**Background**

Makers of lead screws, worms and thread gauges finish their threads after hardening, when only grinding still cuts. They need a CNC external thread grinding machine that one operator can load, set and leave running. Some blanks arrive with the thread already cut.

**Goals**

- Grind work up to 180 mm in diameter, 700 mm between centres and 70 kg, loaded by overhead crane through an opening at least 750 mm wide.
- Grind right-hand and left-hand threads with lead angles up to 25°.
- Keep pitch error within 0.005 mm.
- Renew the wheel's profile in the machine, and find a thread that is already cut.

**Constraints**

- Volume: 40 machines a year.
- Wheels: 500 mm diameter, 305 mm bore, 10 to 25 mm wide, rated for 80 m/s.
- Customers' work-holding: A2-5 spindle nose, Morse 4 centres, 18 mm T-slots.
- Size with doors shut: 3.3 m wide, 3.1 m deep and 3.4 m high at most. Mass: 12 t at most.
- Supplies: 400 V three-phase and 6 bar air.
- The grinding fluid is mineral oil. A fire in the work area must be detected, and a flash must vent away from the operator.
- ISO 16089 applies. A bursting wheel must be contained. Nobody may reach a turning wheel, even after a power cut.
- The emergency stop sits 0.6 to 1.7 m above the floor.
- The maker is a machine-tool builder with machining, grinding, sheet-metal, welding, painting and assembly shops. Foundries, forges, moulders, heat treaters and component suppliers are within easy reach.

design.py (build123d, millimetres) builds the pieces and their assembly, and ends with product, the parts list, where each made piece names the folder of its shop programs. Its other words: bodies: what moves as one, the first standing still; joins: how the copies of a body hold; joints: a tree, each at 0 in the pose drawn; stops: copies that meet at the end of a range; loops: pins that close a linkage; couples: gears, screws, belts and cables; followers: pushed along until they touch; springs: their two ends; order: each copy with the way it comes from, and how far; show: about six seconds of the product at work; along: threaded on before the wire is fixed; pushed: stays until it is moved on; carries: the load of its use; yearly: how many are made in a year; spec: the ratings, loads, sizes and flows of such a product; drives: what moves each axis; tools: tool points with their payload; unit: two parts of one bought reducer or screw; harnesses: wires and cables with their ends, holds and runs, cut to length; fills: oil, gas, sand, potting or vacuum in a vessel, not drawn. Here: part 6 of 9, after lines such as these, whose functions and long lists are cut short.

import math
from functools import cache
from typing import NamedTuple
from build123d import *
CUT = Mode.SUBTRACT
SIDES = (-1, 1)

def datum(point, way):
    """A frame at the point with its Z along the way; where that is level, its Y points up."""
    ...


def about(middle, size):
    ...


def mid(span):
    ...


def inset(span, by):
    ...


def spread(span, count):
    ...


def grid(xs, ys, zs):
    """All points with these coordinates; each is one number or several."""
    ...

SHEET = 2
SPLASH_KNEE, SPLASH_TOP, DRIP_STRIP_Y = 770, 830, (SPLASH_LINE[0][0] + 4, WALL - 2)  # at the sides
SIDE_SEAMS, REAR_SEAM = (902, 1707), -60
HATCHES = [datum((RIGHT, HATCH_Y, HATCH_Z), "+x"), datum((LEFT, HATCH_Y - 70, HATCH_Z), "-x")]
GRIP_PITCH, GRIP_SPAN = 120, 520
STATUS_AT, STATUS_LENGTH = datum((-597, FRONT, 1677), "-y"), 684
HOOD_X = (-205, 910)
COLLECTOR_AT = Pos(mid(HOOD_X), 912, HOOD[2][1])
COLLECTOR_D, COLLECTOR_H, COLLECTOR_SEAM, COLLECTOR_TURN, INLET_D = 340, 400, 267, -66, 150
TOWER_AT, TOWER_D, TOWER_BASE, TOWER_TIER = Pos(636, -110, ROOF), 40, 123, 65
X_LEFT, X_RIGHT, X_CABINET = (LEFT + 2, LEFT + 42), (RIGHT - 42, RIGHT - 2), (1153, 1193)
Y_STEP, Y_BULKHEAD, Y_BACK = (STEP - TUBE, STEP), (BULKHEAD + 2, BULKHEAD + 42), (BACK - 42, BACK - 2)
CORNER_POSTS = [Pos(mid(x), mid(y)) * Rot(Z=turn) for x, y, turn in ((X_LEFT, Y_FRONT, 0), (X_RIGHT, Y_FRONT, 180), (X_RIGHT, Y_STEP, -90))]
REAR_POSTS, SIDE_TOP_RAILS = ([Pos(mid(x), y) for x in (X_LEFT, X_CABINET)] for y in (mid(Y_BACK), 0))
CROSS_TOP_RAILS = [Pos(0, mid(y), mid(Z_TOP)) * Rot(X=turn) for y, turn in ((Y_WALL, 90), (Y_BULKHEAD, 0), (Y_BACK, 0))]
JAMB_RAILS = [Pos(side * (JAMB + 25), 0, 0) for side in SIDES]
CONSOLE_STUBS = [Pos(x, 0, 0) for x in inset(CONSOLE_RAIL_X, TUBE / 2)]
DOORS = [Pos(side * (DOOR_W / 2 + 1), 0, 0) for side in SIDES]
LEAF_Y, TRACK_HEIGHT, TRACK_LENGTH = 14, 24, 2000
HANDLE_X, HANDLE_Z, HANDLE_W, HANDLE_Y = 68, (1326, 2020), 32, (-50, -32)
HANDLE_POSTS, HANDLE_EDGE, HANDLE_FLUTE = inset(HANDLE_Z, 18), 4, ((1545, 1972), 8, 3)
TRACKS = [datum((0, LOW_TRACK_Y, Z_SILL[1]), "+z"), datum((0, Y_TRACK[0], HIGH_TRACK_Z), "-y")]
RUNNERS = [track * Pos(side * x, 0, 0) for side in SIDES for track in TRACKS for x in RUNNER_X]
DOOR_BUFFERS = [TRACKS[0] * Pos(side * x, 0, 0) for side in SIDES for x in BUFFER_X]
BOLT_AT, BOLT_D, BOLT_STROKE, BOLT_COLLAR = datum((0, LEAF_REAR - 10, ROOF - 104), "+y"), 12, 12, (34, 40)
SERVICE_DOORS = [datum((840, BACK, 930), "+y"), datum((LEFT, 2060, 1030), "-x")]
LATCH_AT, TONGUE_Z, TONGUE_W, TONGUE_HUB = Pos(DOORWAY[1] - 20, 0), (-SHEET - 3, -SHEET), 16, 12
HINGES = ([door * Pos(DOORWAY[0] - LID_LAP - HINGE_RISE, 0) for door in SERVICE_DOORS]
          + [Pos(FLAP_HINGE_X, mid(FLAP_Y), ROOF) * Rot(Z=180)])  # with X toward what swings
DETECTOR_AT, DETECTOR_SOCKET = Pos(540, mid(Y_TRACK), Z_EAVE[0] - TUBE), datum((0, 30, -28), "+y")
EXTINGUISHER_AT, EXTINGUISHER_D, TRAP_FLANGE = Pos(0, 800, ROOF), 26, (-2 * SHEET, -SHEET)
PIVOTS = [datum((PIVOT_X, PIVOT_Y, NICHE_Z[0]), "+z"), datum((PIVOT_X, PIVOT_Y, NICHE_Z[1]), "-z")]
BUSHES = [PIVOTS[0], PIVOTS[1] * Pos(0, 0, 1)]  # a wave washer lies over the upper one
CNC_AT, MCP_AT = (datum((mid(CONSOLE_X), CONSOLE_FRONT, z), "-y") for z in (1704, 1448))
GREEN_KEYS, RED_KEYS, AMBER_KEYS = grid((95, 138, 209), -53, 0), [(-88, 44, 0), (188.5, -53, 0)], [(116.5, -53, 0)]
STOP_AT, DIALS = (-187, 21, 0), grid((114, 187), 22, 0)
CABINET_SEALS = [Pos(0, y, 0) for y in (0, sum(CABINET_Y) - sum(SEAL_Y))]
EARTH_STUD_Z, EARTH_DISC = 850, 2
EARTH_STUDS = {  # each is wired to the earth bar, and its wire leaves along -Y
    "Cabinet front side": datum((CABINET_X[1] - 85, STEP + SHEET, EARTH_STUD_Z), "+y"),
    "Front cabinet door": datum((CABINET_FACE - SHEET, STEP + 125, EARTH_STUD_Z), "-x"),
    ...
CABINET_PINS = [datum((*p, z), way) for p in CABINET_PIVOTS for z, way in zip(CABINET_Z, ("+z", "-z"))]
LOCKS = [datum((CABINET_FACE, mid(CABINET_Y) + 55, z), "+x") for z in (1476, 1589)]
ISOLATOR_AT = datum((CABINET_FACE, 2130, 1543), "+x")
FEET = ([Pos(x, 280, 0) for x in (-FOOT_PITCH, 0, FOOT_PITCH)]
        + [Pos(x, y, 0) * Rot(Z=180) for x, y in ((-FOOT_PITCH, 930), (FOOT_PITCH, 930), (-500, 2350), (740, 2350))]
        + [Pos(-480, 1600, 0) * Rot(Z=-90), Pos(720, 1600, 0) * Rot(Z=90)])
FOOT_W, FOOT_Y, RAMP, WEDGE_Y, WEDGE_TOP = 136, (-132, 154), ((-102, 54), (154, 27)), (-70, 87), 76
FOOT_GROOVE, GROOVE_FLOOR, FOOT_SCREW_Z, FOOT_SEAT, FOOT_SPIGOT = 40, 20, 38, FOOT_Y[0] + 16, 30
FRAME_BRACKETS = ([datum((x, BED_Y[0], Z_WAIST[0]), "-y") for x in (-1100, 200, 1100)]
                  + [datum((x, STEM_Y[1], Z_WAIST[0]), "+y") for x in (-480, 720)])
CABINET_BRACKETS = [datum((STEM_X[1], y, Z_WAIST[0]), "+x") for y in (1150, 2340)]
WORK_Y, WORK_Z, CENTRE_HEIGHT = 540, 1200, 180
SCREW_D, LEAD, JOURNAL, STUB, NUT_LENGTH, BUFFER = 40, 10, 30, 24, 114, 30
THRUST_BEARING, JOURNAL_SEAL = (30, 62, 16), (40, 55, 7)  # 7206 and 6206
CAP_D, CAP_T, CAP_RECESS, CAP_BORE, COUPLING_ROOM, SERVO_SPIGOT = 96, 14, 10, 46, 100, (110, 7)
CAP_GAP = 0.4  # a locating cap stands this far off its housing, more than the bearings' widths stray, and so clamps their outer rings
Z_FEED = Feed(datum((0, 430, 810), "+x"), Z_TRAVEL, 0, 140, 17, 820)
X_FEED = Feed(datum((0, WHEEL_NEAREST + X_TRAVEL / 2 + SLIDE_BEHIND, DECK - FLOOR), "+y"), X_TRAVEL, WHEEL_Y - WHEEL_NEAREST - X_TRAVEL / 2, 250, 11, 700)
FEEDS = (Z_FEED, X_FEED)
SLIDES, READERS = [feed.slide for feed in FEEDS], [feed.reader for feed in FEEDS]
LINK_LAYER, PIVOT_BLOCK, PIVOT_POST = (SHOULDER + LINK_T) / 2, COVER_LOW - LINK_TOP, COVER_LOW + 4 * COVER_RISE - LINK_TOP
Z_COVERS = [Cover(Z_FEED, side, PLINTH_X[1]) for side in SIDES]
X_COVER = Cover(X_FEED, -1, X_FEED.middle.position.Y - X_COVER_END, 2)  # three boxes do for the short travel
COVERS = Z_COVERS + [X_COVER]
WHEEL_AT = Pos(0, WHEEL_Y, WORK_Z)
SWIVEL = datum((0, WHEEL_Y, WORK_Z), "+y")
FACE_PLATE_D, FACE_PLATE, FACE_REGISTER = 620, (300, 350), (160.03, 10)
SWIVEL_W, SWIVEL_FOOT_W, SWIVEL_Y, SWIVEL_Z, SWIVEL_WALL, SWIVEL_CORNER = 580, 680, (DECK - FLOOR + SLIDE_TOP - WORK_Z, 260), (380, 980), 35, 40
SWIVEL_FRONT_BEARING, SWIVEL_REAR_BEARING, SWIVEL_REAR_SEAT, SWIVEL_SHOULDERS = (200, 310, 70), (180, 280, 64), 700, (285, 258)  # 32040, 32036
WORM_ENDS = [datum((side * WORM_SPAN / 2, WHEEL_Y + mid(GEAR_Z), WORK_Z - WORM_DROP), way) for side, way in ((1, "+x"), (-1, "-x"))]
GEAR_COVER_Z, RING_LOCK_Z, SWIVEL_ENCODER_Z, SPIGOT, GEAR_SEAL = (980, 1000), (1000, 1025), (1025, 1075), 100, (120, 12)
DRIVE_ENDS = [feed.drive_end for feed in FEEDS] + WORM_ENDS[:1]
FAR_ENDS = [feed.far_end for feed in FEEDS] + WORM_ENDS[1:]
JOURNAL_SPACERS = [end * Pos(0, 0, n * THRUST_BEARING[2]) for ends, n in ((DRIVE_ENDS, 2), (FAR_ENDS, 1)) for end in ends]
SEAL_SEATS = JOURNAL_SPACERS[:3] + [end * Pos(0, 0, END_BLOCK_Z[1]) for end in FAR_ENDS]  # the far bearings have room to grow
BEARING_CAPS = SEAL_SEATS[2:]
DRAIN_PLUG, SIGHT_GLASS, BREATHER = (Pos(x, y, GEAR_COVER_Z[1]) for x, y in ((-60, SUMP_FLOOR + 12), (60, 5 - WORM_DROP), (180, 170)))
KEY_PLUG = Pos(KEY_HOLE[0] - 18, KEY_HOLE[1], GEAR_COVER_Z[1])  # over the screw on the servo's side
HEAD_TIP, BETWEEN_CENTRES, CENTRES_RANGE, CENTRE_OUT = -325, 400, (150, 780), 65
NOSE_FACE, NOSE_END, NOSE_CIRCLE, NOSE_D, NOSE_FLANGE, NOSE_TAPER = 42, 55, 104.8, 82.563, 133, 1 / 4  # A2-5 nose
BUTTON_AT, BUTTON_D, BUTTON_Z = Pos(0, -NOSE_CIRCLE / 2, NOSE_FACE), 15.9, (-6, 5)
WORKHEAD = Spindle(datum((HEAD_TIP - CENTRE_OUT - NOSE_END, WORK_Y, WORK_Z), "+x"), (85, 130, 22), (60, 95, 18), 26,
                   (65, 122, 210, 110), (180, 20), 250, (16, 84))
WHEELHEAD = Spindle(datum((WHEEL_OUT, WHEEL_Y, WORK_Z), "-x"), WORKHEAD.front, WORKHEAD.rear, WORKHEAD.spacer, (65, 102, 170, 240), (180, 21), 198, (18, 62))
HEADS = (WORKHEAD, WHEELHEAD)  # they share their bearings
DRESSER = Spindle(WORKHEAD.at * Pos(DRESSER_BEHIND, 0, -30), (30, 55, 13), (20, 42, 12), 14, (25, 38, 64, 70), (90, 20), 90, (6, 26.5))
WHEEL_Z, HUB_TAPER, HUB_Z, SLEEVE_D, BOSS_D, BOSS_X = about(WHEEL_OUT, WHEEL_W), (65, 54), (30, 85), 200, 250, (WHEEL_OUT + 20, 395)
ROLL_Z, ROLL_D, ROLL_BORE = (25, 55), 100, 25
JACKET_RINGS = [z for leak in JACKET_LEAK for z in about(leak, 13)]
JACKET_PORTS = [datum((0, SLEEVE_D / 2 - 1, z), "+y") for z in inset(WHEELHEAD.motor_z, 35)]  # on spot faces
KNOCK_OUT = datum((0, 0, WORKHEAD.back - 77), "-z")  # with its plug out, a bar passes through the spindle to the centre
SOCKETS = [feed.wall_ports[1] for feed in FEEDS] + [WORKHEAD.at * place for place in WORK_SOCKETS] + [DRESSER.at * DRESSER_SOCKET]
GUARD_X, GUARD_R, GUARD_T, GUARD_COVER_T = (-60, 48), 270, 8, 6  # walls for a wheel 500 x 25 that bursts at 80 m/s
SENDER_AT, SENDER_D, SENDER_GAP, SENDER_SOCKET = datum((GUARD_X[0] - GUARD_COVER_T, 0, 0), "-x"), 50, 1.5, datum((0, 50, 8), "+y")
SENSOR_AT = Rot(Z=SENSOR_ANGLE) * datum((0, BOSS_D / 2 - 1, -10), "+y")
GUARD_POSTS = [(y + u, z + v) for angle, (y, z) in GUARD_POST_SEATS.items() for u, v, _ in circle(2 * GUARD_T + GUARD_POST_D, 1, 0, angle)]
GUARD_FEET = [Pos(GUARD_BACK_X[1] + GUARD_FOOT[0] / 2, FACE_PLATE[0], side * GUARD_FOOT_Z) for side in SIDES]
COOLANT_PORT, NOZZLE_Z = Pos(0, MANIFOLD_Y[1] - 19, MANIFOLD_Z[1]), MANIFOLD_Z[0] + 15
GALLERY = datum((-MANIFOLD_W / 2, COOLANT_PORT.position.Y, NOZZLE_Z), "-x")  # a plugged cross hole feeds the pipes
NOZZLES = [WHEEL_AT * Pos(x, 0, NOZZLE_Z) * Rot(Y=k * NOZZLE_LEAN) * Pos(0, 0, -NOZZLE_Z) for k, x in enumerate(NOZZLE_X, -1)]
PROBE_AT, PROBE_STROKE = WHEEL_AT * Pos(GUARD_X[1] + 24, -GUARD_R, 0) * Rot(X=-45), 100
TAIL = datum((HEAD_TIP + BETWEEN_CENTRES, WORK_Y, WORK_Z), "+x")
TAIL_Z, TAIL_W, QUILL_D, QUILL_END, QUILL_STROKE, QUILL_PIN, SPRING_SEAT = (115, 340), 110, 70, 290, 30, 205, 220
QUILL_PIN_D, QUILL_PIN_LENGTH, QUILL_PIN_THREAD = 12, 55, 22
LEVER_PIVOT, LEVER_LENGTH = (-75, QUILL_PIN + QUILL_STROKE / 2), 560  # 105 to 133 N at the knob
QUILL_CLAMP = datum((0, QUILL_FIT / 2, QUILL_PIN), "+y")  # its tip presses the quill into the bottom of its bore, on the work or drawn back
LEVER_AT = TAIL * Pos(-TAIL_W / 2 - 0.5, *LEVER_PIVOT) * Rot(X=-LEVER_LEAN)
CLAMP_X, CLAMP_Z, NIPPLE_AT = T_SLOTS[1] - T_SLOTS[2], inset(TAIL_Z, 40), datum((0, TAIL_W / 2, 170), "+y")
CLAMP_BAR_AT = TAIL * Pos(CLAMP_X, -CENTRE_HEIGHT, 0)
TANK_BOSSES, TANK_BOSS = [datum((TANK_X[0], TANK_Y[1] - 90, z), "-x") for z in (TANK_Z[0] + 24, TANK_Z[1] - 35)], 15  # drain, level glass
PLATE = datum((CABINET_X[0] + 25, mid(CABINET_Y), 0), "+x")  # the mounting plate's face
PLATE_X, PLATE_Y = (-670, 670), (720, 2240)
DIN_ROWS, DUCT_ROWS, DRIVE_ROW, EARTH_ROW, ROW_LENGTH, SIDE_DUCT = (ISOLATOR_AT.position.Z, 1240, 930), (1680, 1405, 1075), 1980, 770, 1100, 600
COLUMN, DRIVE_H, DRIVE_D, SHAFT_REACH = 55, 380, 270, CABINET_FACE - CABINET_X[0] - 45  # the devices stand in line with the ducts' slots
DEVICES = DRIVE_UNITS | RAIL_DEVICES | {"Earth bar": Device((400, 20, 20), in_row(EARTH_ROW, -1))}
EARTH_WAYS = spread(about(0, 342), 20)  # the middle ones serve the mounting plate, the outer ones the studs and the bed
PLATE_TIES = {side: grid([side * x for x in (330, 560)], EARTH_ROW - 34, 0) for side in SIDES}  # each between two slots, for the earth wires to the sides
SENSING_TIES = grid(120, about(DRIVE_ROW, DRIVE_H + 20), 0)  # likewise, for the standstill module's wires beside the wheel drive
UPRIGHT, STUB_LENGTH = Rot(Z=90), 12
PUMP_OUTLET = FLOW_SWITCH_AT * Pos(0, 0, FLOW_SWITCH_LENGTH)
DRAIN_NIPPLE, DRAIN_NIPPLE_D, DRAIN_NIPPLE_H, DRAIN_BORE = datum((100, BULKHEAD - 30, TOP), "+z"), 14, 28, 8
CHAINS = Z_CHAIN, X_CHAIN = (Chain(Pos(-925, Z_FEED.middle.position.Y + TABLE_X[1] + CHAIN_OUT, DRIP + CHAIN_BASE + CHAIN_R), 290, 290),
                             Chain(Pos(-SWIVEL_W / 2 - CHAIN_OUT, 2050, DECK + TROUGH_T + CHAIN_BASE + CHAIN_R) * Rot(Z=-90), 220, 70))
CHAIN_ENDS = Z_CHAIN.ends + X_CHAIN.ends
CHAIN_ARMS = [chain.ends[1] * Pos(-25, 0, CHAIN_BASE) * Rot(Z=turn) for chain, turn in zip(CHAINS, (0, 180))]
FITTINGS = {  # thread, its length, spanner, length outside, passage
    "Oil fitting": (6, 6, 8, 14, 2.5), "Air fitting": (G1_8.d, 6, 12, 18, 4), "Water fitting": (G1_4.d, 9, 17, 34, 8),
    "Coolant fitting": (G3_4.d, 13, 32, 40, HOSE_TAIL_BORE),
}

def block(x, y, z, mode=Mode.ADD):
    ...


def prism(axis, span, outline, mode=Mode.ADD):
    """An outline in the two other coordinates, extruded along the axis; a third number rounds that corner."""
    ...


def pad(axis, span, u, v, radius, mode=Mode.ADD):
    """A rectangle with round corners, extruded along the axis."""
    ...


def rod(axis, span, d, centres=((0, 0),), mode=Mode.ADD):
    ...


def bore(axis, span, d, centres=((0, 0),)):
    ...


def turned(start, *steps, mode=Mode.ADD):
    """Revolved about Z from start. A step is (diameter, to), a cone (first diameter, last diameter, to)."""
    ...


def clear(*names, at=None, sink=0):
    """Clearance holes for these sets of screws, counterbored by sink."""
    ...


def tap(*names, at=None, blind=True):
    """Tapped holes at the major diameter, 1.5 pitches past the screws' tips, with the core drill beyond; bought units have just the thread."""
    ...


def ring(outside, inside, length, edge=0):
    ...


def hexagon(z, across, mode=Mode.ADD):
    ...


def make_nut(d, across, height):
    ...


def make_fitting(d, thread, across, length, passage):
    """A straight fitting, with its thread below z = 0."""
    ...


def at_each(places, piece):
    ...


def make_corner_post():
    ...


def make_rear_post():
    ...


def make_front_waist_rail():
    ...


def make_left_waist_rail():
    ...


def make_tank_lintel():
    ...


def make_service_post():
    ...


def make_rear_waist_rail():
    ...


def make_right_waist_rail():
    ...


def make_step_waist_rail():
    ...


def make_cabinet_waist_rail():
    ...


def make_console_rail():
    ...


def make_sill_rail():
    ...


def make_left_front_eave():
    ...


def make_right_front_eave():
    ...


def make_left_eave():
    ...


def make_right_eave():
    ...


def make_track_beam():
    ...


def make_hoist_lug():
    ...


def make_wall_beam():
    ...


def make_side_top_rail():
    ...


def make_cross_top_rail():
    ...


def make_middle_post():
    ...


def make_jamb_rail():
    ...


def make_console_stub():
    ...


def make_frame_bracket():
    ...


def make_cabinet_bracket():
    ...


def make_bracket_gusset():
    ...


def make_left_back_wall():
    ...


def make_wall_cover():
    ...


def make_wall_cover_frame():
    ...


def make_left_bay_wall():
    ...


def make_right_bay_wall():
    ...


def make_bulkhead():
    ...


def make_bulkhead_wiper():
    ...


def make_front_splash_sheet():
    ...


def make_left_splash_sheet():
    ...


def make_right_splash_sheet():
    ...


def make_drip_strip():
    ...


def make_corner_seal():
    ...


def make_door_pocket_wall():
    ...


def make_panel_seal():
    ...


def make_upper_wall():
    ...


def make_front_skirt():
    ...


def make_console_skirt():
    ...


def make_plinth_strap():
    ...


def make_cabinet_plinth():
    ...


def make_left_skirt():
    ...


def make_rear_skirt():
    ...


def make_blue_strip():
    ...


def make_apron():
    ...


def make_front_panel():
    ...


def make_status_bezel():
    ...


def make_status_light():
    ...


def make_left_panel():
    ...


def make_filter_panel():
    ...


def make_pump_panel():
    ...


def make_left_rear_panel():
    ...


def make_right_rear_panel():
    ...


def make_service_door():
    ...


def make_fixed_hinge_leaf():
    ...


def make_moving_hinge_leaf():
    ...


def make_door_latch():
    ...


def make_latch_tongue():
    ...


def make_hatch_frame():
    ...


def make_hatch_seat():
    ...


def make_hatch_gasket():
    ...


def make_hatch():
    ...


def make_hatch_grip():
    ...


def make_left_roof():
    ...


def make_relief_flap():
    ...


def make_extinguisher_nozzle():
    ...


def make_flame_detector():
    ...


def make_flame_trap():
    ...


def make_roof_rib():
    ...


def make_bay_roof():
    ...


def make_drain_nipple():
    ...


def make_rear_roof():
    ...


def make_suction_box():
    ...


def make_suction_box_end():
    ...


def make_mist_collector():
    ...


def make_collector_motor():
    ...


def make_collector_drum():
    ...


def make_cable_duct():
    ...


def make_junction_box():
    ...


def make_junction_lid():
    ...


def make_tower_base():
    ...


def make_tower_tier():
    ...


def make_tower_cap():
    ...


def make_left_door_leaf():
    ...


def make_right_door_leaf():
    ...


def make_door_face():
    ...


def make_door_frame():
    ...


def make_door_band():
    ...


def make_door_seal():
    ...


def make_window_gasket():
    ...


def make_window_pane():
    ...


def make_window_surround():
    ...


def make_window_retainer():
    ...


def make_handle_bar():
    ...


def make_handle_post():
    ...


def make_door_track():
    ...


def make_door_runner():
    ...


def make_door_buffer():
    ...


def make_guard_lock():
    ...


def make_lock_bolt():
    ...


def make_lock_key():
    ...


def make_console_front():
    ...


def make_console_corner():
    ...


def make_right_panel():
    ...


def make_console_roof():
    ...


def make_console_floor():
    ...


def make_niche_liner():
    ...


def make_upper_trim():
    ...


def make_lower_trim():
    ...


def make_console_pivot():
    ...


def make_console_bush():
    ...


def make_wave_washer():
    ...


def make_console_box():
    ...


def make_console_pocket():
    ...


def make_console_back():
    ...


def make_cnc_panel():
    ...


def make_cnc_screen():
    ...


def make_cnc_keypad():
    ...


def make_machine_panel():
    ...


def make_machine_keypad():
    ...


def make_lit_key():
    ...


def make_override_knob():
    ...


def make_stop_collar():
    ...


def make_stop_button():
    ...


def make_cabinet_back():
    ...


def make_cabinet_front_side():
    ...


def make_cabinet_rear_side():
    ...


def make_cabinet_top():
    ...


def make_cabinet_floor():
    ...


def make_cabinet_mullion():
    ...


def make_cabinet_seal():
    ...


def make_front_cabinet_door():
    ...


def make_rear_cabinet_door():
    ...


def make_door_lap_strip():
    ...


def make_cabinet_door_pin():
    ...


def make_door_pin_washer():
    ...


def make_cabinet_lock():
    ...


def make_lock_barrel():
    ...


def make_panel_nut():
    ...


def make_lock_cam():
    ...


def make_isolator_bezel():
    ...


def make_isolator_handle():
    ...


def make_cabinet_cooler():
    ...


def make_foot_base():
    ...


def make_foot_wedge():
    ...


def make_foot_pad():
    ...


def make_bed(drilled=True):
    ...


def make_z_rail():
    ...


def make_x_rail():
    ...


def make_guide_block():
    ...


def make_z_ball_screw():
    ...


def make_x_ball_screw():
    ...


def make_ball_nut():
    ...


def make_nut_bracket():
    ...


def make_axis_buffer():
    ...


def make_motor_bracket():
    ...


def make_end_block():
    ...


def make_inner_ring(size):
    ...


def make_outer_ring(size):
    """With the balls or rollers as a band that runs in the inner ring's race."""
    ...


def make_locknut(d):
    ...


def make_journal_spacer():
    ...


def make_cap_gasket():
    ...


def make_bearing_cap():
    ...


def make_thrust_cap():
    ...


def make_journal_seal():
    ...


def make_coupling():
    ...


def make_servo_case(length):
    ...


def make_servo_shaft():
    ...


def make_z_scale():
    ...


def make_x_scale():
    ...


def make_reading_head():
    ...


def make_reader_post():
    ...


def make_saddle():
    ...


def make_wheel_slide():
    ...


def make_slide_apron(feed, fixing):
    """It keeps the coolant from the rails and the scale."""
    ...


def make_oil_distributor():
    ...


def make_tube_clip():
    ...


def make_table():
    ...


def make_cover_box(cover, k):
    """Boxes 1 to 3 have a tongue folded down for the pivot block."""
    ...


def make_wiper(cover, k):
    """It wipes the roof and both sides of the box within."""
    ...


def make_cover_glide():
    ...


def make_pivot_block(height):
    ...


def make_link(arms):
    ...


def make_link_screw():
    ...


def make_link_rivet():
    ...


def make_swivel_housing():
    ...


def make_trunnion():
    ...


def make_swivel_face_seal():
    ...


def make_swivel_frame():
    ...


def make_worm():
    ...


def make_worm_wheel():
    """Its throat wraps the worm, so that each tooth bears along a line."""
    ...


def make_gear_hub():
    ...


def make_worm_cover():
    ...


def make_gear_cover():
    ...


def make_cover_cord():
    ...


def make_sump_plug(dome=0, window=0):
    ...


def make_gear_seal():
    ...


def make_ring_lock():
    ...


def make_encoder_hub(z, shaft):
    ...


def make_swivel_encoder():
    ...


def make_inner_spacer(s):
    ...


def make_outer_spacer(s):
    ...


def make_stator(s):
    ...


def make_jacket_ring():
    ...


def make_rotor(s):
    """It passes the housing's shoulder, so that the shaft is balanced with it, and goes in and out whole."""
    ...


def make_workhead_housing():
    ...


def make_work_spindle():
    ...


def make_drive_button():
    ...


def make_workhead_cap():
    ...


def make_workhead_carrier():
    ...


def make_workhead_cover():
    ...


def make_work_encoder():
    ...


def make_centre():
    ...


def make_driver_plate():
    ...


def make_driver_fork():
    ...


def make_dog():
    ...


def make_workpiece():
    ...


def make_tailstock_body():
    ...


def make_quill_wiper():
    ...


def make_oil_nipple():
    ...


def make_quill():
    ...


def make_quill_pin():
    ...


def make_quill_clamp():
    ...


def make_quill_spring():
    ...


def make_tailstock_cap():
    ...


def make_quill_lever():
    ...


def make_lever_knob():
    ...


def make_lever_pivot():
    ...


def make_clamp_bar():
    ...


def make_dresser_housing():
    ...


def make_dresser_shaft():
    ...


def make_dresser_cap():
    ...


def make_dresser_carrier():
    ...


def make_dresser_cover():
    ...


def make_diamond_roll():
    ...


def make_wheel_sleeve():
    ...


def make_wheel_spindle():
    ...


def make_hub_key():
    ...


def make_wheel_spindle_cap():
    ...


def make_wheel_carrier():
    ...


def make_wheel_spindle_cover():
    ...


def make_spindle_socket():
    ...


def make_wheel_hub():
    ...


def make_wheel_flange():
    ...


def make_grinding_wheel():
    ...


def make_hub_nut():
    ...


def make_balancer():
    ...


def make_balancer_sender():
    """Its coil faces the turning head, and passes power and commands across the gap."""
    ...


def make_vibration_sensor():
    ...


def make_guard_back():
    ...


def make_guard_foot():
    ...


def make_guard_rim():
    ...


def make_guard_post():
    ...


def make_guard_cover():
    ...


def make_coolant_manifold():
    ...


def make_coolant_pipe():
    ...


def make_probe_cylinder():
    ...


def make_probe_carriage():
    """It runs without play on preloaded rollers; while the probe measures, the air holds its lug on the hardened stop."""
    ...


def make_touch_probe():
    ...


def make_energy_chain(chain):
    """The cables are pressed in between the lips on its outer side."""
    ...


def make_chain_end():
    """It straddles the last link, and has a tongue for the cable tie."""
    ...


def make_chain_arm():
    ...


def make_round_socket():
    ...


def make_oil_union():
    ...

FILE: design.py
# ---------------------------------------------------------------- Switchgear
def make_mounting_plate():
    with BuildPart() as part:
        pad("z", (-3, 0), PLATE_X, PLATE_Y, 6)
        places = [Pos(p) for side in SIDES for p in PLATE_TIES[side]] + [Pos(p) * UPRIGHT for p in SENSING_TIES]
        with BuildSketch(), Locations(*places), GridLocations(0, 12, 1, 2):
            SlotOverall(12, 5)
        extrude(amount=-3, mode=CUT)
        clear("Mounting plate screw")
        tap("DIN rail screw", "Wiring duct screw", "Drive screw", "Earth bar screw", at=PLATE)
    return part.part


def make_plate_boss():
    return ring(40, 8, 20)


def make_din_rail():
    with BuildPart() as part:
        side = [(12.5, 1), (12.5, 7.5), (17.5, 7.5), (17.5, 6.5), (13.5, 6.5), (13.5, 0)]
        prism("x", about(0, ROW_LENGTH), side + [(-y, z) for y, z in side[::-1]])
        clear("DIN rail screw")
    return part.part


def make_wiring_duct():
    with BuildPart() as part:
        x = about(0, ROW_LENGTH)
        block(x, about(0, 60), (0, 80))
        block(x, about(0, 56), (2, 80), CUT)
        with GridLocations(COLUMN, 0, 19, 1):
            block(about(0, COLUMN - 15), about(0, 60), (12, 80), CUT)
        clear("Wiring duct screw")
    return part.part


def make_rail_device(name, poles):
    """A case with a row of terminals above and below, and a clip for the DIN rail."""
    width, height, depth = DEVICES[name].size
    with BuildPart() as part:
        x = about(0, width)
        block(x, about(0, height), (4, 0.7 * depth))
        block(x, about(0, height / 2), (4, depth))
        block(x, about(0, 35), (6.5, 7.5), CUT)
        block(x, about(0, 33.8), (4, 6.5), CUT)
        pitch = width / poles
        bore("z", (0.7 * depth - 3, depth), min(8, pitch - 2), grid(spread(inset(x, pitch / 2), poles), about(0, height - 16), 0))
        if name == "Isolator":
            bore("z", (depth - 30, depth), 8.1)
    return part.part


def make_isolator_shaft():
    with BuildPart() as part:
        rod("z", (DEVICES["Isolator"].size[2] - 30, SHAFT_REACH), 8)
        rod("x", about(0, 19), 3, [(0, SHAFT_REACH - 4)])
    return part.part


def make_drive_unit(name):
    with BuildPart() as part:
        x = about(0, DEVICES[name].size[0])
        block(x, about(0, DRIVE_H + 56), (0, 3))
        block(x, about(0, DRIVE_H), (0, DRIVE_D))
        block(inset(x, 7), (60, 170), (DRIVE_D - 8, DRIVE_D), CUT)
        clear("Drive screw")
    return part.part


def make_earth_stud():
    with BuildPart() as part:
        lugs = EARTH_DISC + 2
        turned(0, (28, EARTH_DISC), (6, lugs), (11, lugs + 1), (6, 14))
        hexagon((lugs + 1, lugs + 6), 10)
    return part.part


def make_earth_bar():
    with BuildPart() as part:
        width, height, depth = DEVICES["Earth bar"].size
        block(about(0, width), about(0, height), (0, depth))
        bore("y", about(0, height), 8, grid(EARTH_WAYS, depth / 2, 0))
        rod("z", (depth, depth + 4), 9, grid(EARTH_WAYS, 0, 0))
        clear("Earth bar screw")
    return part.part


if __name__ == "__main__":
    assembly = Compound(children=[
        *at_each(CORNER_POSTS, make_corner_post()),  # Corner post
        *at_each(REAR_POSTS, make_rear_post()),  # Rear post
        make_front_waist_rail(),  # Front waist rail-1
        make_left_waist_rail(),  # Left waist rail-1
        make_tank_lintel(),  # Tank lintel-1
        make_service_post(),  # Service post-1
        make_rear_waist_rail(),  # Rear waist rail-1
        make_right_waist_rail(),  # Right waist rail-1
        make_step_waist_rail(),  # Step waist rail-1
        make_cabinet_waist_rail(),  # Cabinet waist rail-1
        make_console_rail(),  # Console rail-1
        make_sill_rail(),  # Sill rail-1
        make_left_front_eave(),  # Left front eave-1
        make_right_front_eave(),  # Right front eave-1
        make_left_eave(),  # Left eave-1
        make_right_eave(),  # Right eave-1
        make_track_beam(),  # Track beam-1
        make_hoist_lug(),  # Hoist lug-1
        make_wall_beam(),  # Wall beam-1
        *at_each(SIDE_TOP_RAILS, make_side_top_rail()),  # Side top rail
        *at_each(CROSS_TOP_RAILS, make_cross_top_rail()),  # Cross top rail
        *at_each([Pos(mid(X_LEFT), SIDE_SEAMS[0], 0), Pos(REAR_SEAM, mid(Y_BACK), 0), Pos(mid(X_CABINET), mid(Y_STEP), 0)],
                 make_middle_post()),  # Middle post
        *at_each(JAMB_RAILS, make_jamb_rail()),  # Jamb rail
        *at_each(CONSOLE_STUBS, make_console_stub()),  # Console stub
        *at_each(FRAME_BRACKETS, make_frame_bracket()),  # Frame bracket
        *at_each(CABINET_BRACKETS, make_cabinet_bracket()),  # Cabinet bracket
        *at_each(CABINET_BRACKETS, make_bracket_gusset()),  # Bracket gusset
        make_left_back_wall(),  # Left back wall-1
        make_wall_cover(),  # Wall cover-1
        make_wall_cover_frame(),  # Wall cover frame-1
        make_left_bay_wall(),  # Left bay wall-1
        make_right_bay_wall(),  # Right bay wall-1
        make_bulkhead(),  # Bulkhead-1
        make_bulkhead_wiper(),  # Bulkhead wiper-1
        make_front_splash_sheet(),  # Front splash sheet-1
        make_left_splash_sheet(),  # Left splash sheet-1
        make_right_splash_sheet(),  # Right splash sheet-1
        *at_each([Pos(x, mid(DRIP_STRIP_Y), SPLASH_TOP) * Rot(Z=turn) for x, turn in ((X_LEFT[0], 0), (X_RIGHT[1], 180))], make_drip_strip()),  # Drip strip
        *at_each([Pos(mid(X_LEFT) - 0.5, 0, 0), Pos(mid(X_RIGHT) + 0.5, 0, 0)], make_corner_seal()),  # Corner seal
        make_door_pocket_wall(),  # Door pocket wall-1
        make_panel_seal(),  # Panel seal-1
        make_upper_wall(),  # Upper wall-1
        make_front_skirt(),  # Front skirt-1
        make_console_skirt(),  # Console skirt-1
        make_plinth_strap(),  # Plinth strap-1
        make_cabinet_plinth(),  # Cabinet plinth-1
        make_left_skirt(),  # Left skirt-1
        make_rear_skirt(),  # Rear skirt-1
        make_blue_strip(),  # Blue strip-1
        make_apron(),  # Apron-1
        make_front_panel(),  # Front panel-1
        STATUS_AT * make_status_bezel(),  # Status bezel-1
        STATUS_AT * make_status_light(),  # Status light-1
        make_left_panel(),  # Left panel-1
        make_filter_panel(),  # Filter panel-1
        make_pump_panel(),  # Pump panel-1
        make_left_rear_panel(),  # Left rear panel-1
        make_right_rear_panel(),  # Right rear panel-1
        *at_each(SERVICE_DOORS, make_service_door()),  # Service door
        *at_each(HINGES, make_fixed_hinge_leaf()),  # Fixed hinge leaf
        *at_each(HINGES, make_moving_hinge_leaf()),  # Moving hinge leaf
        *at_each([door * LATCH_AT for door in SERVICE_DOORS], make_door_latch()),  # Door latch
        *at_each([door * LATCH_AT for door in SERVICE_DOORS], make_latch_tongue()),  # Latch tongue
        *at_each(HATCHES, make_hatch_frame()),  # Hatch frame
        *at_each(HATCHES, make_hatch_seat()),  # Hatch seat
        *at_each(HATCHES, make_hatch_gasket()),  # Hatch gasket
        *at_each(HATCHES, make_hatch()),  # Hatch
        *at_each([h * Pos(x, 0, -2) for h in HATCHES for x in about(0, GRIP_SPAN)], make_hatch_grip()),  # Hatch grip
        make_left_roof(),  # Left roof-1
        make_roof_rib(),  # Roof rib-1
        make_relief_flap(),  # Relief flap-1
        EXTINGUISHER_AT * make_extinguisher_nozzle(),  # Extinguisher nozzle-1
        DETECTOR_AT * make_flame_detector(),  # Flame detector-1
        COLLECTOR_AT * make_flame_trap(),  # Flame trap-1
        make_bay_roof(),  # Bay roof-1
        DRAIN_NIPPLE * make_drain_nipple(),  # Drain nipple-1
        make_rear_roof(),  # Rear roof-1
        make_suction_box(),  # Suction box-1
        *at_each([Pos(x, 0, 0) for x in inset(HOOD_X, SHEET / 2)], make_suction_box_end()),  # Suction box end
        COLLECTOR_AT * make_mist_collector(),  # Mist collector-1
        COLLECTOR_AT * Pos(0, 0, COLLECTOR_H) * make_collector_motor(),  # Collector motor-1
        COLLECTOR_AT * Pos(0, 0, COLLECTOR_H) * make_collector_drum(),  # Collector drum-1
        make_cable_duct(),  # Cable duct-1
        make_junction_box(),  # Junction box-1
        make_junction_lid(),  # Junction lid-1
        TOWER_AT * make_tower_base(),  # Tower base-1
        TOWER_AT * Pos(0, 0, TOWER_BASE) * make_tower_tier(),  # Green tier-1
        TOWER_AT * Pos(0, 0, TOWER_BASE + TOWER_TIER) * make_tower_tier(),  # Amber tier-1
        TOWER_AT * Pos(0, 0, TOWER_BASE + 2 * TOWER_TIER) * make_tower_tier(),  # Red tier-1
        TOWER_AT * Pos(0, 0, TOWER_BASE + 3 * TOWER_TIER) * make_tower_cap(),  # Tower cap-1
        DOORS[0] * make_left_door_leaf(),  # Left door leaf-1
        DOORS[1] * make_right_door_leaf(),  # Right door leaf-1
        *at_each([DOORS[0], DOORS[1] * Pos(0, 2 * (LEAF_Y - 1), 0) * Rot(Z=180)], make_door_face()),  # Door face
        *at_each(DOORS, make_door_frame()),  # Door frame
        make_door_seal(),  # Door seal-1
        *at_each(DOORS, make_door_band()),  # Door band
        *at_each(DOORS, make_window_gasket()),  # Window gasket
        *at_each(DOORS, make_window_pane()),  # Window pane
        *at_each(DOORS, make_window_surround()),  # Window surround
        *at_each(DOORS, make_window_retainer()),  # Window retainer
        *at_each([Pos(side * HANDLE_X, 0, 0) for side in SIDES], make_handle_bar()),  # Handle bar
        *at_each([Pos(side * HANDLE_X, 0, z) for side in SIDES for z in HANDLE_POSTS], make_handle_post()),  # Handle post
        *at_each(TRACKS, make_door_track()),  # Door track
        *at_each(RUNNERS, make_door_runner()),  # Door runner
        *at_each(DOOR_BUFFERS, make_door_buffer()),  # Door buffer
        *at_each(DOORS, make_guard_lock()),  # Guard lock
        *at_each([door * BOLT_AT for door in DOORS], make_lock_bolt()),  # Lock bolt
        *at_each(DOORS, make_lock_key()),  # Lock key
        make_console_front(),  # Console front-1
        make_console_corner(),  # Console corner-1
        make_right_panel(),  # Right panel-1
        make_console_roof(),  # Console roof-1
        make_console_floor(),  # Console floor-1
        make_niche_liner(),  # Niche liner-1
        make_upper_trim(),  # Upper trim-1
        make_lower_trim(),  # Lower trim-1
        *at_each(PIVOTS, make_console_pivot()),  # Console pivot
        *at_each(BUSHES, make_console_bush()),  # Console bush
        PIVOTS[1] * make_wave_washer(),  # Wave washer-1
        make_console_box(),  # Console box-1
        make_console_pocket(),  # Console pocket-1
        make_console_back(),  # Console back-1
        CNC_AT * make_cnc_panel(),  # CNC panel-1
        CNC_AT * make_cnc_screen(),  # CNC screen-1
        CNC_AT * make_cnc_keypad(),  # CNC keypad-1
        MCP_AT * make_machine_panel(),  # Machine panel-1
        MCP_AT * make_machine_keypad(),  # Machine keypad-1
        *at_each([MCP_AT * Pos(p) for p in GREEN_KEYS], make_lit_key()),  # Green key
        *at_each([MCP_AT * Pos(p) for p in RED_KEYS], make_lit_key()),  # Red key
        *at_each([MCP_AT * Pos(p) for p in AMBER_KEYS], make_lit_key()),  # Amber key
        *at_each([MCP_AT * Pos(p) for p in DIALS], make_override_knob()),  # Override knob
        MCP_AT * Pos(STOP_AT) * make_stop_collar(),  # Stop collar-1
        MCP_AT * Pos(STOP_AT) * make_stop_button(),  # Stop button-1
        make_cabinet_back(),  # Cabinet back-1
        make_cabinet_front_side(),  # Cabinet front side-1
        make_cabinet_rear_side(),  # Cabinet rear side-1
        make_cabinet_top(),  # Cabinet top-1
        make_cabinet_floor(),  # Cabinet floor-1
        make_cabinet_mullion(),  # Cabinet mullion-1
        *at_each(CABINET_SEALS, make_cabinet_seal()),  # Cabinet seal
        *at_each(EARTH_STUDS.values(), make_earth_stud()),  # Earth stud
        make_front_cabinet_door(),  # Front cabinet door-1
        make_rear_cabinet_door(),  # Rear cabinet door-1
        make_door_lap_strip(),  # Door lap strip-1
        *at_each(CABINET_PINS, make_cabinet_door_pin()),  # Cabinet door pin
        *at_each([pin * Pos(0, 0, 3) for pin in CABINET_PINS], make_door_pin_washer()),  # Door pin washer
        *at_each(LOCKS, make_cabinet_lock()),  # Cabinet lock
        *at_each(LOCKS, make_lock_barrel()),  # Lock barrel
        *at_each([lock * Pos(0, 0, -SHEET - 5) for lock in LOCKS] + [MCP_AT * Pos(STOP_AT) * Pos(0, 0, -45)], make_panel_nut()),  # Lock nut
        *at_each(LOCKS, make_lock_cam()),  # Lock cam
        ISOLATOR_AT * make_isolator_bezel(),  # Isolator bezel-1
        ISOLATOR_AT * make_isolator_handle(),  # Isolator handle-1
        make_cabinet_cooler(),  # Cabinet cooler-1

        *at_each(FEET, make_foot_base()),  # Foot base
        *at_each(FEET, make_foot_wedge()),  # Foot wedge
        *at_each(FEET, make_foot_pad()),  # Foot pad
        *at_each([foot * datum((0, RAMP[0][0], FOOT_SCREW_Z), "+y") for foot in FEET], make_nut(12, 18, 10.8)),  # Foot nut
        make_bed(),  # Bed-1
        *at_each(Z_FEED.rails, make_z_rail()),  # Z rail
        *at_each(X_FEED.rails, make_x_rail()),  # X rail
        *at_each(Z_FEED.blocks + X_FEED.blocks, make_guide_block()),  # Guide block
        Z_FEED.drive_end * make_z_ball_screw(),  # Z ball screw-1
        X_FEED.drive_end * make_x_ball_screw(),  # X ball screw-1
        *at_each(SLIDES, make_ball_nut()),  # Ball nut
        *at_each(SLIDES, make_nut_bracket()),  # Nut bracket
        *at_each([end * Pos(0, 0, -BUFFER) for end in DRIVE_ENDS[:2] + FAR_ENDS[:2]], make_axis_buffer()),  # Axis buffer
        *at_each(DRIVE_ENDS[:2], make_motor_bracket()),  # Motor bracket
        *at_each(FAR_ENDS[:2], make_end_block()),  # End block
        *at_each([end * Pos(0, 0, z) for end in DRIVE_ENDS for z in (0, THRUST_BEARING[2])], make_inner_ring(THRUST_BEARING)),  # Thrust inner ring
        *at_each([end * Pos(0, 0, z) for end in DRIVE_ENDS for z in (0, THRUST_BEARING[2])], make_outer_ring(THRUST_BEARING)),  # Thrust outer ring
        *at_each(FAR_ENDS, make_inner_ring(THRUST_BEARING)),  # Support inner ring
        *at_each(FAR_ENDS, make_outer_ring(THRUST_BEARING)),  # Support outer ring
        *at_each([spacer * Pos(0, 0, 16) for spacer in JOURNAL_SPACERS] + [DRESSER.at * datum((0, 0, DRESSER.seat), "-z")],
                 make_locknut(JOURNAL)),  # Journal locknut
        *at_each(JOURNAL_SPACERS, make_journal_spacer()),  # Journal spacer
        *at_each(BEARING_CAPS, make_bearing_cap()),  # Bearing cap
        *at_each([end * Pos(0, 0, -CAP_T) for end in DRIVE_ENDS[:2]], make_thrust_cap()),  # Thrust cap
        BEARING_CAPS[0] * Pos(0, 0, -CAP_GAP) * make_cap_gasket(),  # Cap gasket-1
        *at_each([seat * Pos(0, 0, CAP_RECESS - JOURNAL_SEAL[2]) for seat in SEAL_SEATS], make_journal_seal()),  # Journal seal
        *at_each([end * Pos(0, 0, 70) for end in DRIVE_ENDS], make_coupling()),  # Coupling
        *at_each(DRIVE_ENDS[:2], make_servo_case(230)),  # Feed servo
        *at_each(DRIVE_ENDS[:2], make_servo_shaft()),  # Feed servo shaft
        DRIVE_ENDS[2] * make_servo_case(280),  # Swivel servo-1
        DRIVE_ENDS[2] * make_servo_shaft(),  # Swivel servo shaft-1
        Z_FEED.scale * make_z_scale(),  # Z scale-1
        X_FEED.scale * make_x_scale(),  # X scale-1
        *at_each(READERS, make_reading_head()),  # Reading head
        *at_each(READERS, make_reader_post()),  # Reader post
        Z_FEED.slide * make_saddle(),  # Saddle-1
        X_FEED.slide * make_wheel_slide(),  # Wheel slide-1
        *at_each(Z_FEED.aprons, make_slide_apron(Z_FEED, "Z apron screw")),  # Z apron
        *at_each(X_FEED.aprons, make_slide_apron(X_FEED, "X apron screw")),  # X apron
        *at_each([feed.distributor for feed in FEEDS], make_oil_distributor()),  # Oil distributor
        *at_each(Z_FEED.oil_ports + X_FEED.oil_ports, make_fitting(*FITTINGS["Oil fitting"])),  # Oil fitting
        *at_each(Z_FEED.clips + X_FEED.clips, make_tube_clip()),  # Tube clip
        Z_FEED.slide * make_table(),  # Table-1
        *at_each([cover.box(0) for cover in Z_COVERS], make_cover_box(Z_COVERS[0], 0)),  # Z cover fixed box
        X_COVER.box(2) * make_cover_box(X_COVER, 2),  # X cover fixed box-1
        *at_each([cover.box(1) for cover in Z_COVERS], make_cover_box(Z_COVERS[0], 1)),  # Z cover small box
        *at_each([cover.box(2) for cover in Z_COVERS], make_cover_box(Z_COVERS[0], 2)),  # Z cover middle box
        *at_each([cover.box(3) for cover in Z_COVERS], make_cover_box(Z_COVERS[0], 3)),  # Z cover large box
        X_COVER.box(3) * make_cover_box(X_COVER, 3),  # X cover large box-1
        *at_each([cover.box(4) for cover in Z_COVERS], make_cover_box(Z_COVERS[0], 4)),  # Z cover slide box
        X_COVER.box(4) * make_cover_box(X_COVER, 4),  # X cover slide box-1
        *at_each([cover.wiper(1) for cover in Z_COVERS], make_wiper(Z_COVERS[0], 1)),  # Z small wiper
        *at_each([cover.wiper(2) for cover in Z_COVERS], make_wiper(Z_COVERS[0], 2)),  # Z middle wiper
        *at_each([cover.wiper(3) for cover in Z_COVERS], make_wiper(Z_COVERS[0], 3)),  # Z large wiper
        *at_each([cover.wiper(4) for cover in Z_COVERS], make_wiper(Z_COVERS[0], 4)),  # Z slide wiper
        *at_each([place for cover in COVERS for place in cover.glides], make_cover_glide()),  # Cover glide
        X_COVER.wiper(3) * make_wiper(X_COVER, 3),  # X large wiper-1
        X_COVER.wiper(4) * make_wiper(X_COVER, 4),  # X slide wiper-1
        *at_each([cover.pivot(k) for cover in COVERS for k in cover.boxes[:-1]], make_pivot_block(PIVOT_BLOCK)),  # Cover pivot block
        *at_each([cover.pivot(4) for cover in COVERS], make_pivot_block(PIVOT_POST)),  # Cover pivot post
        *at_each([place for cover in COVERS for layer in (0, 1) for place in cover.end_links(layer)], make_link([1])),  # End link
        *at_each([cover.link(k, layer) for cover in COVERS for layer in (0, 1) for k in cover.boxes[1:-1]], make_link(SIDES)),  # Middle link
        *at_each([knee for cover in COVERS for knee in cover.knees.values()], make_link_rivet()),  # Link rivet
        *at_each([cover.pivot(k) for cover in COVERS for k in cover.boxes], make_link_screw()),  # Link screw
        SWIVEL * make_swivel_housing(),  # Swivel housing-1
        SWIVEL * make_trunnion(),  # Trunnion-1
        *at_each([SWIVEL * Pos(0, 0, SWIVEL_Z[0])], make_inner_ring(SWIVEL_FRONT_BEARING)),  # Swivel front inner ring
        *at_each([SWIVEL * Pos(0, 0, SWIVEL_Z[0])], make_outer_ring(SWIVEL_FRONT_BEARING)),  # Swivel front outer ring
        *at_each([SWIVEL * Pos(0, 0, SWIVEL_REAR_SEAT)], make_inner_ring(SWIVEL_REAR_BEARING)),  # Swivel rear inner ring
        *at_each([SWIVEL * Pos(0, 0, SWIVEL_REAR_SEAT)], make_outer_ring(SWIVEL_REAR_BEARING)),  # Swivel rear outer ring
        SWIVEL * Pos(0, 0, SWIVEL_REAR_SEAT + SWIVEL_REAR_BEARING[2]) * make_locknut(180),  # Trunnion locknut-1
        SWIVEL * Pos(0, 0, FACE_PLATE[1]) * make_swivel_face_seal(),  # Swivel face seal-1
        WHEEL_AT * make_swivel_frame(),  # Swivel frame-1
        WORM_ENDS[0] * make_worm(),  # Worm-1
        SWIVEL * make_worm_wheel(),  # Worm wheel-1
        SWIVEL * make_gear_hub(),  # Gear hub-1
        WORM_ENDS[1] * make_worm_cover(),  # Worm cover-1
        SWIVEL * make_gear_cover(),  # Gear cover-1
        SWIVEL * make_cover_cord(),  # Cover cord-1
        *at_each([SWIVEL * DRAIN_PLUG, TANK_BOSSES[0] * Pos(0, 0, TANK_BOSS), SWIVEL * KEY_PLUG, WHEEL_AT * GALLERY, WORKHEAD.at * KNOCK_OUT],
                 make_sump_plug()),  # Drain plug
        *at_each([SWIVEL * SIGHT_GLASS, TANK_BOSSES[1] * Pos(0, 0, TANK_BOSS)], make_sump_plug(window=16)),  # Sight glass
        SWIVEL * BREATHER * make_sump_plug(dome=18),  # Breather-1
        SWIVEL * Pos(0, 0, GEAR_COVER_Z[1] - GEAR_SEAL[1]) * make_gear_seal(),  # Gear seal-1
        SWIVEL * make_ring_lock(),  # Ring lock-1
        SWIVEL * make_swivel_encoder(),  # Swivel encoder-1
        SWIVEL * make_encoder_hub(SWIVEL_ENCODER_Z, SPIGOT),  # Swivel encoder hub-1
        *at_each([p for s in HEADS for p in s.on(-s.front[2], s.seat)], make_inner_ring(WORKHEAD.front)),  # Spindle front inner ring
        *at_each([p for s in HEADS for p in s.on(-s.front[2], s.seat)], make_outer_ring(WORKHEAD.front)),  # Spindle front outer ring
        *at_each([p for s in HEADS for p in s.on(s.end - s.rear[2], s.rear_seat)], make_inner_ring(WORKHEAD.rear)),  # Spindle rear inner ring
        *at_each([p for s in HEADS for p in s.on(s.end - s.rear[2], s.rear_seat)], make_outer_ring(WORKHEAD.rear)),  # Spindle rear outer ring
        *at_each(DRESSER.on(-DRESSER.front[2], DRESSER.seat), make_inner_ring(DRESSER.front)),  # Dresser front inner ring
        *at_each(DRESSER.on(-DRESSER.front[2], DRESSER.seat), make_outer_ring(DRESSER.front)),  # Dresser front outer ring
        *at_each(DRESSER.on(DRESSER.end - DRESSER.rear[2], DRESSER.rear_seat), make_inner_ring(DRESSER.rear)),  # Dresser rear inner ring
        *at_each(DRESSER.on(DRESSER.end - DRESSER.rear[2], DRESSER.rear_seat), make_outer_ring(DRESSER.rear)),  # Dresser rear outer ring
        *at_each([s.at * Pos(0, 0, s.seat + s.front[2]) for s in HEADS], make_inner_spacer(WORKHEAD)),  # Spindle inner spacer
        DRESSER.at * Pos(0, 0, DRESSER.seat + DRESSER.front[2]) * make_inner_spacer(DRESSER),  # Dresser inner spacer-1
        *at_each([s.at * Pos(0, 0, s.seat + s.front[2]) for s in HEADS], make_outer_spacer(WORKHEAD)),  # Spindle outer spacer
        DRESSER.at * Pos(0, 0, DRESSER.seat + DRESSER.front[2]) * make_outer_spacer(DRESSER),  # Dresser outer spacer-1
        *at_each([s.at * datum((0, 0, s.seat), "-z") for s in HEADS], make_locknut(WORKHEAD.front[0])),  # Spindle front locknut
        *at_each([s.at * datum((0, 0, s.rear_seat), "-z") for s in HEADS], make_locknut(WORKHEAD.rear[0])),  # Spindle rear locknut
        *at_each([DRESSER.at * datum((0, 0, DRESSER.rear_seat), "-z"), DRESSER.at * Pos(0, 0, ROLL_Z[1])], make_locknut(DRESSER.rear[0])),  # Dresser locknut
        WORKHEAD.at * Pos(0, 0, WORKHEAD.motor_z[0]) * make_stator(WORKHEAD),  # Work stator-1
        WORKHEAD.at * Pos(0, 0, WORKHEAD.motor_z[0]) * make_rotor(WORKHEAD),  # Work rotor-1
        WHEELHEAD.at * Pos(0, 0, WHEELHEAD.motor_z[0]) * make_stator(WHEELHEAD),  # Wheel stator-1
        WHEELHEAD.at * Pos(0, 0, WHEELHEAD.motor_z[0]) * make_rotor(WHEELHEAD),  # Wheel rotor-1
        *at_each(WHEELHEAD.on(*[WHEELHEAD.motor_z[0] + z for z in JACKET_RINGS]), make_jacket_ring()),  # Jacket O-ring
        DRESSER.at * Pos(0, 0, DRESSER.motor_z[0]) * make_stator(DRESSER),  # Dresser stator-1
        DRESSER.at * Pos(0, 0, DRESSER.motor_z[0]) * make_rotor(DRESSER),  # Dresser rotor-1
        WORKHEAD.at * make_workhead_housing(),  # Workhead housing-1
        WORKHEAD.at * make_work_spindle(),  # Work spindle-1
        WORKHEAD.at * BUTTON_AT * make_drive_button(),  # Drive button-1
        WORKHEAD.at * make_workhead_cap(),  # Workhead cap-1
        WORKHEAD.at * make_workhead_carrier(),  # Workhead carrier-1
        WORKHEAD.at * make_workhead_cover(),  # Workhead cover-1
        WORKHEAD.at * make_work_encoder(),  # Work encoder-1
        WORKHEAD.at * make_encoder_hub((WORKHEAD.back - 56, WORKHEAD.back - 16), 50),  # Work encoder hub-1
        *at_each([WORKHEAD.at * Pos(0, 0, NOSE_END), TAIL * Pos(0, 0, CENTRE_OUT) * Rot(Y=180)], make_centre()),  # Centre
        WORKHEAD.at * make_driver_plate(),  # Driver plate-1
        WORKHEAD.at * make_driver_fork(),  # Driver fork-1
        WORKHEAD.at * make_dog(),  # Dog-1
        datum((HEAD_TIP, WORK_Y, WORK_Z), "+x") * make_workpiece(),  # Workpiece-1
        TAIL * make_tailstock_body(),  # Tailstock body-1
        TAIL * make_quill(),  # Quill-1
        TAIL * Pos(0, 0, TAIL_Z[0]) * make_quill_wiper(),  # Quill wiper-1
        TAIL * NIPPLE_AT * make_oil_nipple(),  # Oil nipple-1
        TAIL * datum((QUILL_PIN_THREAD - QUILL_D / 2, 0, QUILL_PIN), "-x") * make_quill_pin(),  # Quill pin-1
        TAIL * Pos(0, 0, SPRING_SEAT) * make_quill_spring(),  # Quill spring-1
        TAIL * make_tailstock_cap(),  # Tailstock cap-1
        LEVER_AT * make_quill_lever(),  # Quill lever-1
        LEVER_AT * datum((-5, LEVER_LENGTH, 0), "+y") * make_lever_knob(),  # Lever knob-1
        TAIL * QUILL_CLAMP * make_quill_clamp(),  # Quill clamp-1
        TAIL * datum((-TAIL_W / 2, *LEVER_PIVOT), "-x") * make_lever_pivot(),  # Lever pivot-1
        CLAMP_BAR_AT * make_clamp_bar(),  # Clamp bar-1
        DRESSER.at * make_dresser_housing(),  # Dresser housing-1
        DRESSER.at * make_dresser_shaft(),  # Dresser shaft-1
        DRESSER.at * make_dresser_cap(),  # Dresser cap-1
        DRESSER.at * make_dresser_carrier(),  # Dresser carrier-1
        DRESSER.at * make_dresser_cover(),  # Dresser cover-1
        DRESSER.at * make_diamond_roll(),  # Diamond roll-1
        WHEELHEAD.at * make_wheel_sleeve(),  # Wheel sleeve-1
        WHEELHEAD.at * make_wheel_spindle(),  # Wheel spindle-1
        WHEELHEAD.at * make_wheel_spindle_cap(),  # Wheel spindle cap-1
        WHEELHEAD.at * make_wheel_carrier(),  # Wheel carrier-1
        WHEELHEAD.at * make_wheel_spindle_cover(),  # Wheel spindle cover-1
        WHEELHEAD.at * make_spindle_socket(),  # Spindle socket-1
        WHEELHEAD.at * make_wheel_hub(),  # Wheel hub-1
        WHEELHEAD.at * make_hub_key(),  # Hub key-1
        WHEELHEAD.at * make_wheel_flange(),  # Wheel flange-1
        WHEELHEAD.at * make_grinding_wheel(),  # Grinding wheel-1
        WHEELHEAD.at * Pos(0, 0, HUB_Z[1] + 1) * make_hub_nut(),  # Hub nut-1
        WHEELHEAD.at * make_balancer(),  # Balancer-1
        WHEEL_AT * SENDER_AT * make_balancer_sender(),  # Balancer sender-1
        WHEELHEAD.at * SENSOR_AT * make_vibration_sensor(),  # Vibration sensor-1
        WHEEL_AT * make_guard_back(),  # Guard back-1
        *at_each([WHEEL_AT * foot for foot in GUARD_FEET], make_guard_foot()),  # Guard foot
        WHEEL_AT * make_guard_rim(),  # Guard rim-1
        *at_each([WHEEL_AT * datum((GUARD_X[0], *post), "+x") for post in GUARD_POSTS], make_guard_post()),  # Guard post
        WHEEL_AT * make_guard_cover(),  # Guard cover-1
        WHEEL_AT * make_coolant_manifold(),  # Coolant manifold-1
        *at_each(NOZZLES, make_coolant_pipe()),  # Coolant pipe
        PROBE_AT * make_probe_cylinder(),  # Probe cylinder-1
        PROBE_AT * make_probe_carriage(),  # Probe carriage-1
        PROBE_AT * make_touch_probe(),  # Touch probe-1
        *at_each([WHEEL_AT * COOLANT_PORT, PUMP_OUTLET], make_fitting(*FITTINGS["Coolant fitting"])),  # Coolant fitting
        *at_each([WHEELHEAD.at * place for place in JACKET_PORTS], make_fitting(*FITTINGS["Water fitting"])),  # Water fitting
        *at_each([s.at * s.purge for s in (WORKHEAD, WHEELHEAD, DRESSER)], make_fitting(*FITTINGS["Air fitting"])),  # Air fitting
        *at_each(SOCKETS, make_round_socket()),  # Round socket
        *at_each([feed.wall_ports[0] for feed in FEEDS], make_oil_union()),  # Oil union
        Z_CHAIN.at * make_energy_chain(Z_CHAIN),  # Z energy chain-1
        X_CHAIN.at * make_energy_chain(X_CHAIN),  # X energy chain-1
        *at_each(CHAIN_ENDS, make_chain_end()),  # Chain end
        *at_each(CHAIN_ARMS, make_chain_arm()),  # Chain arm
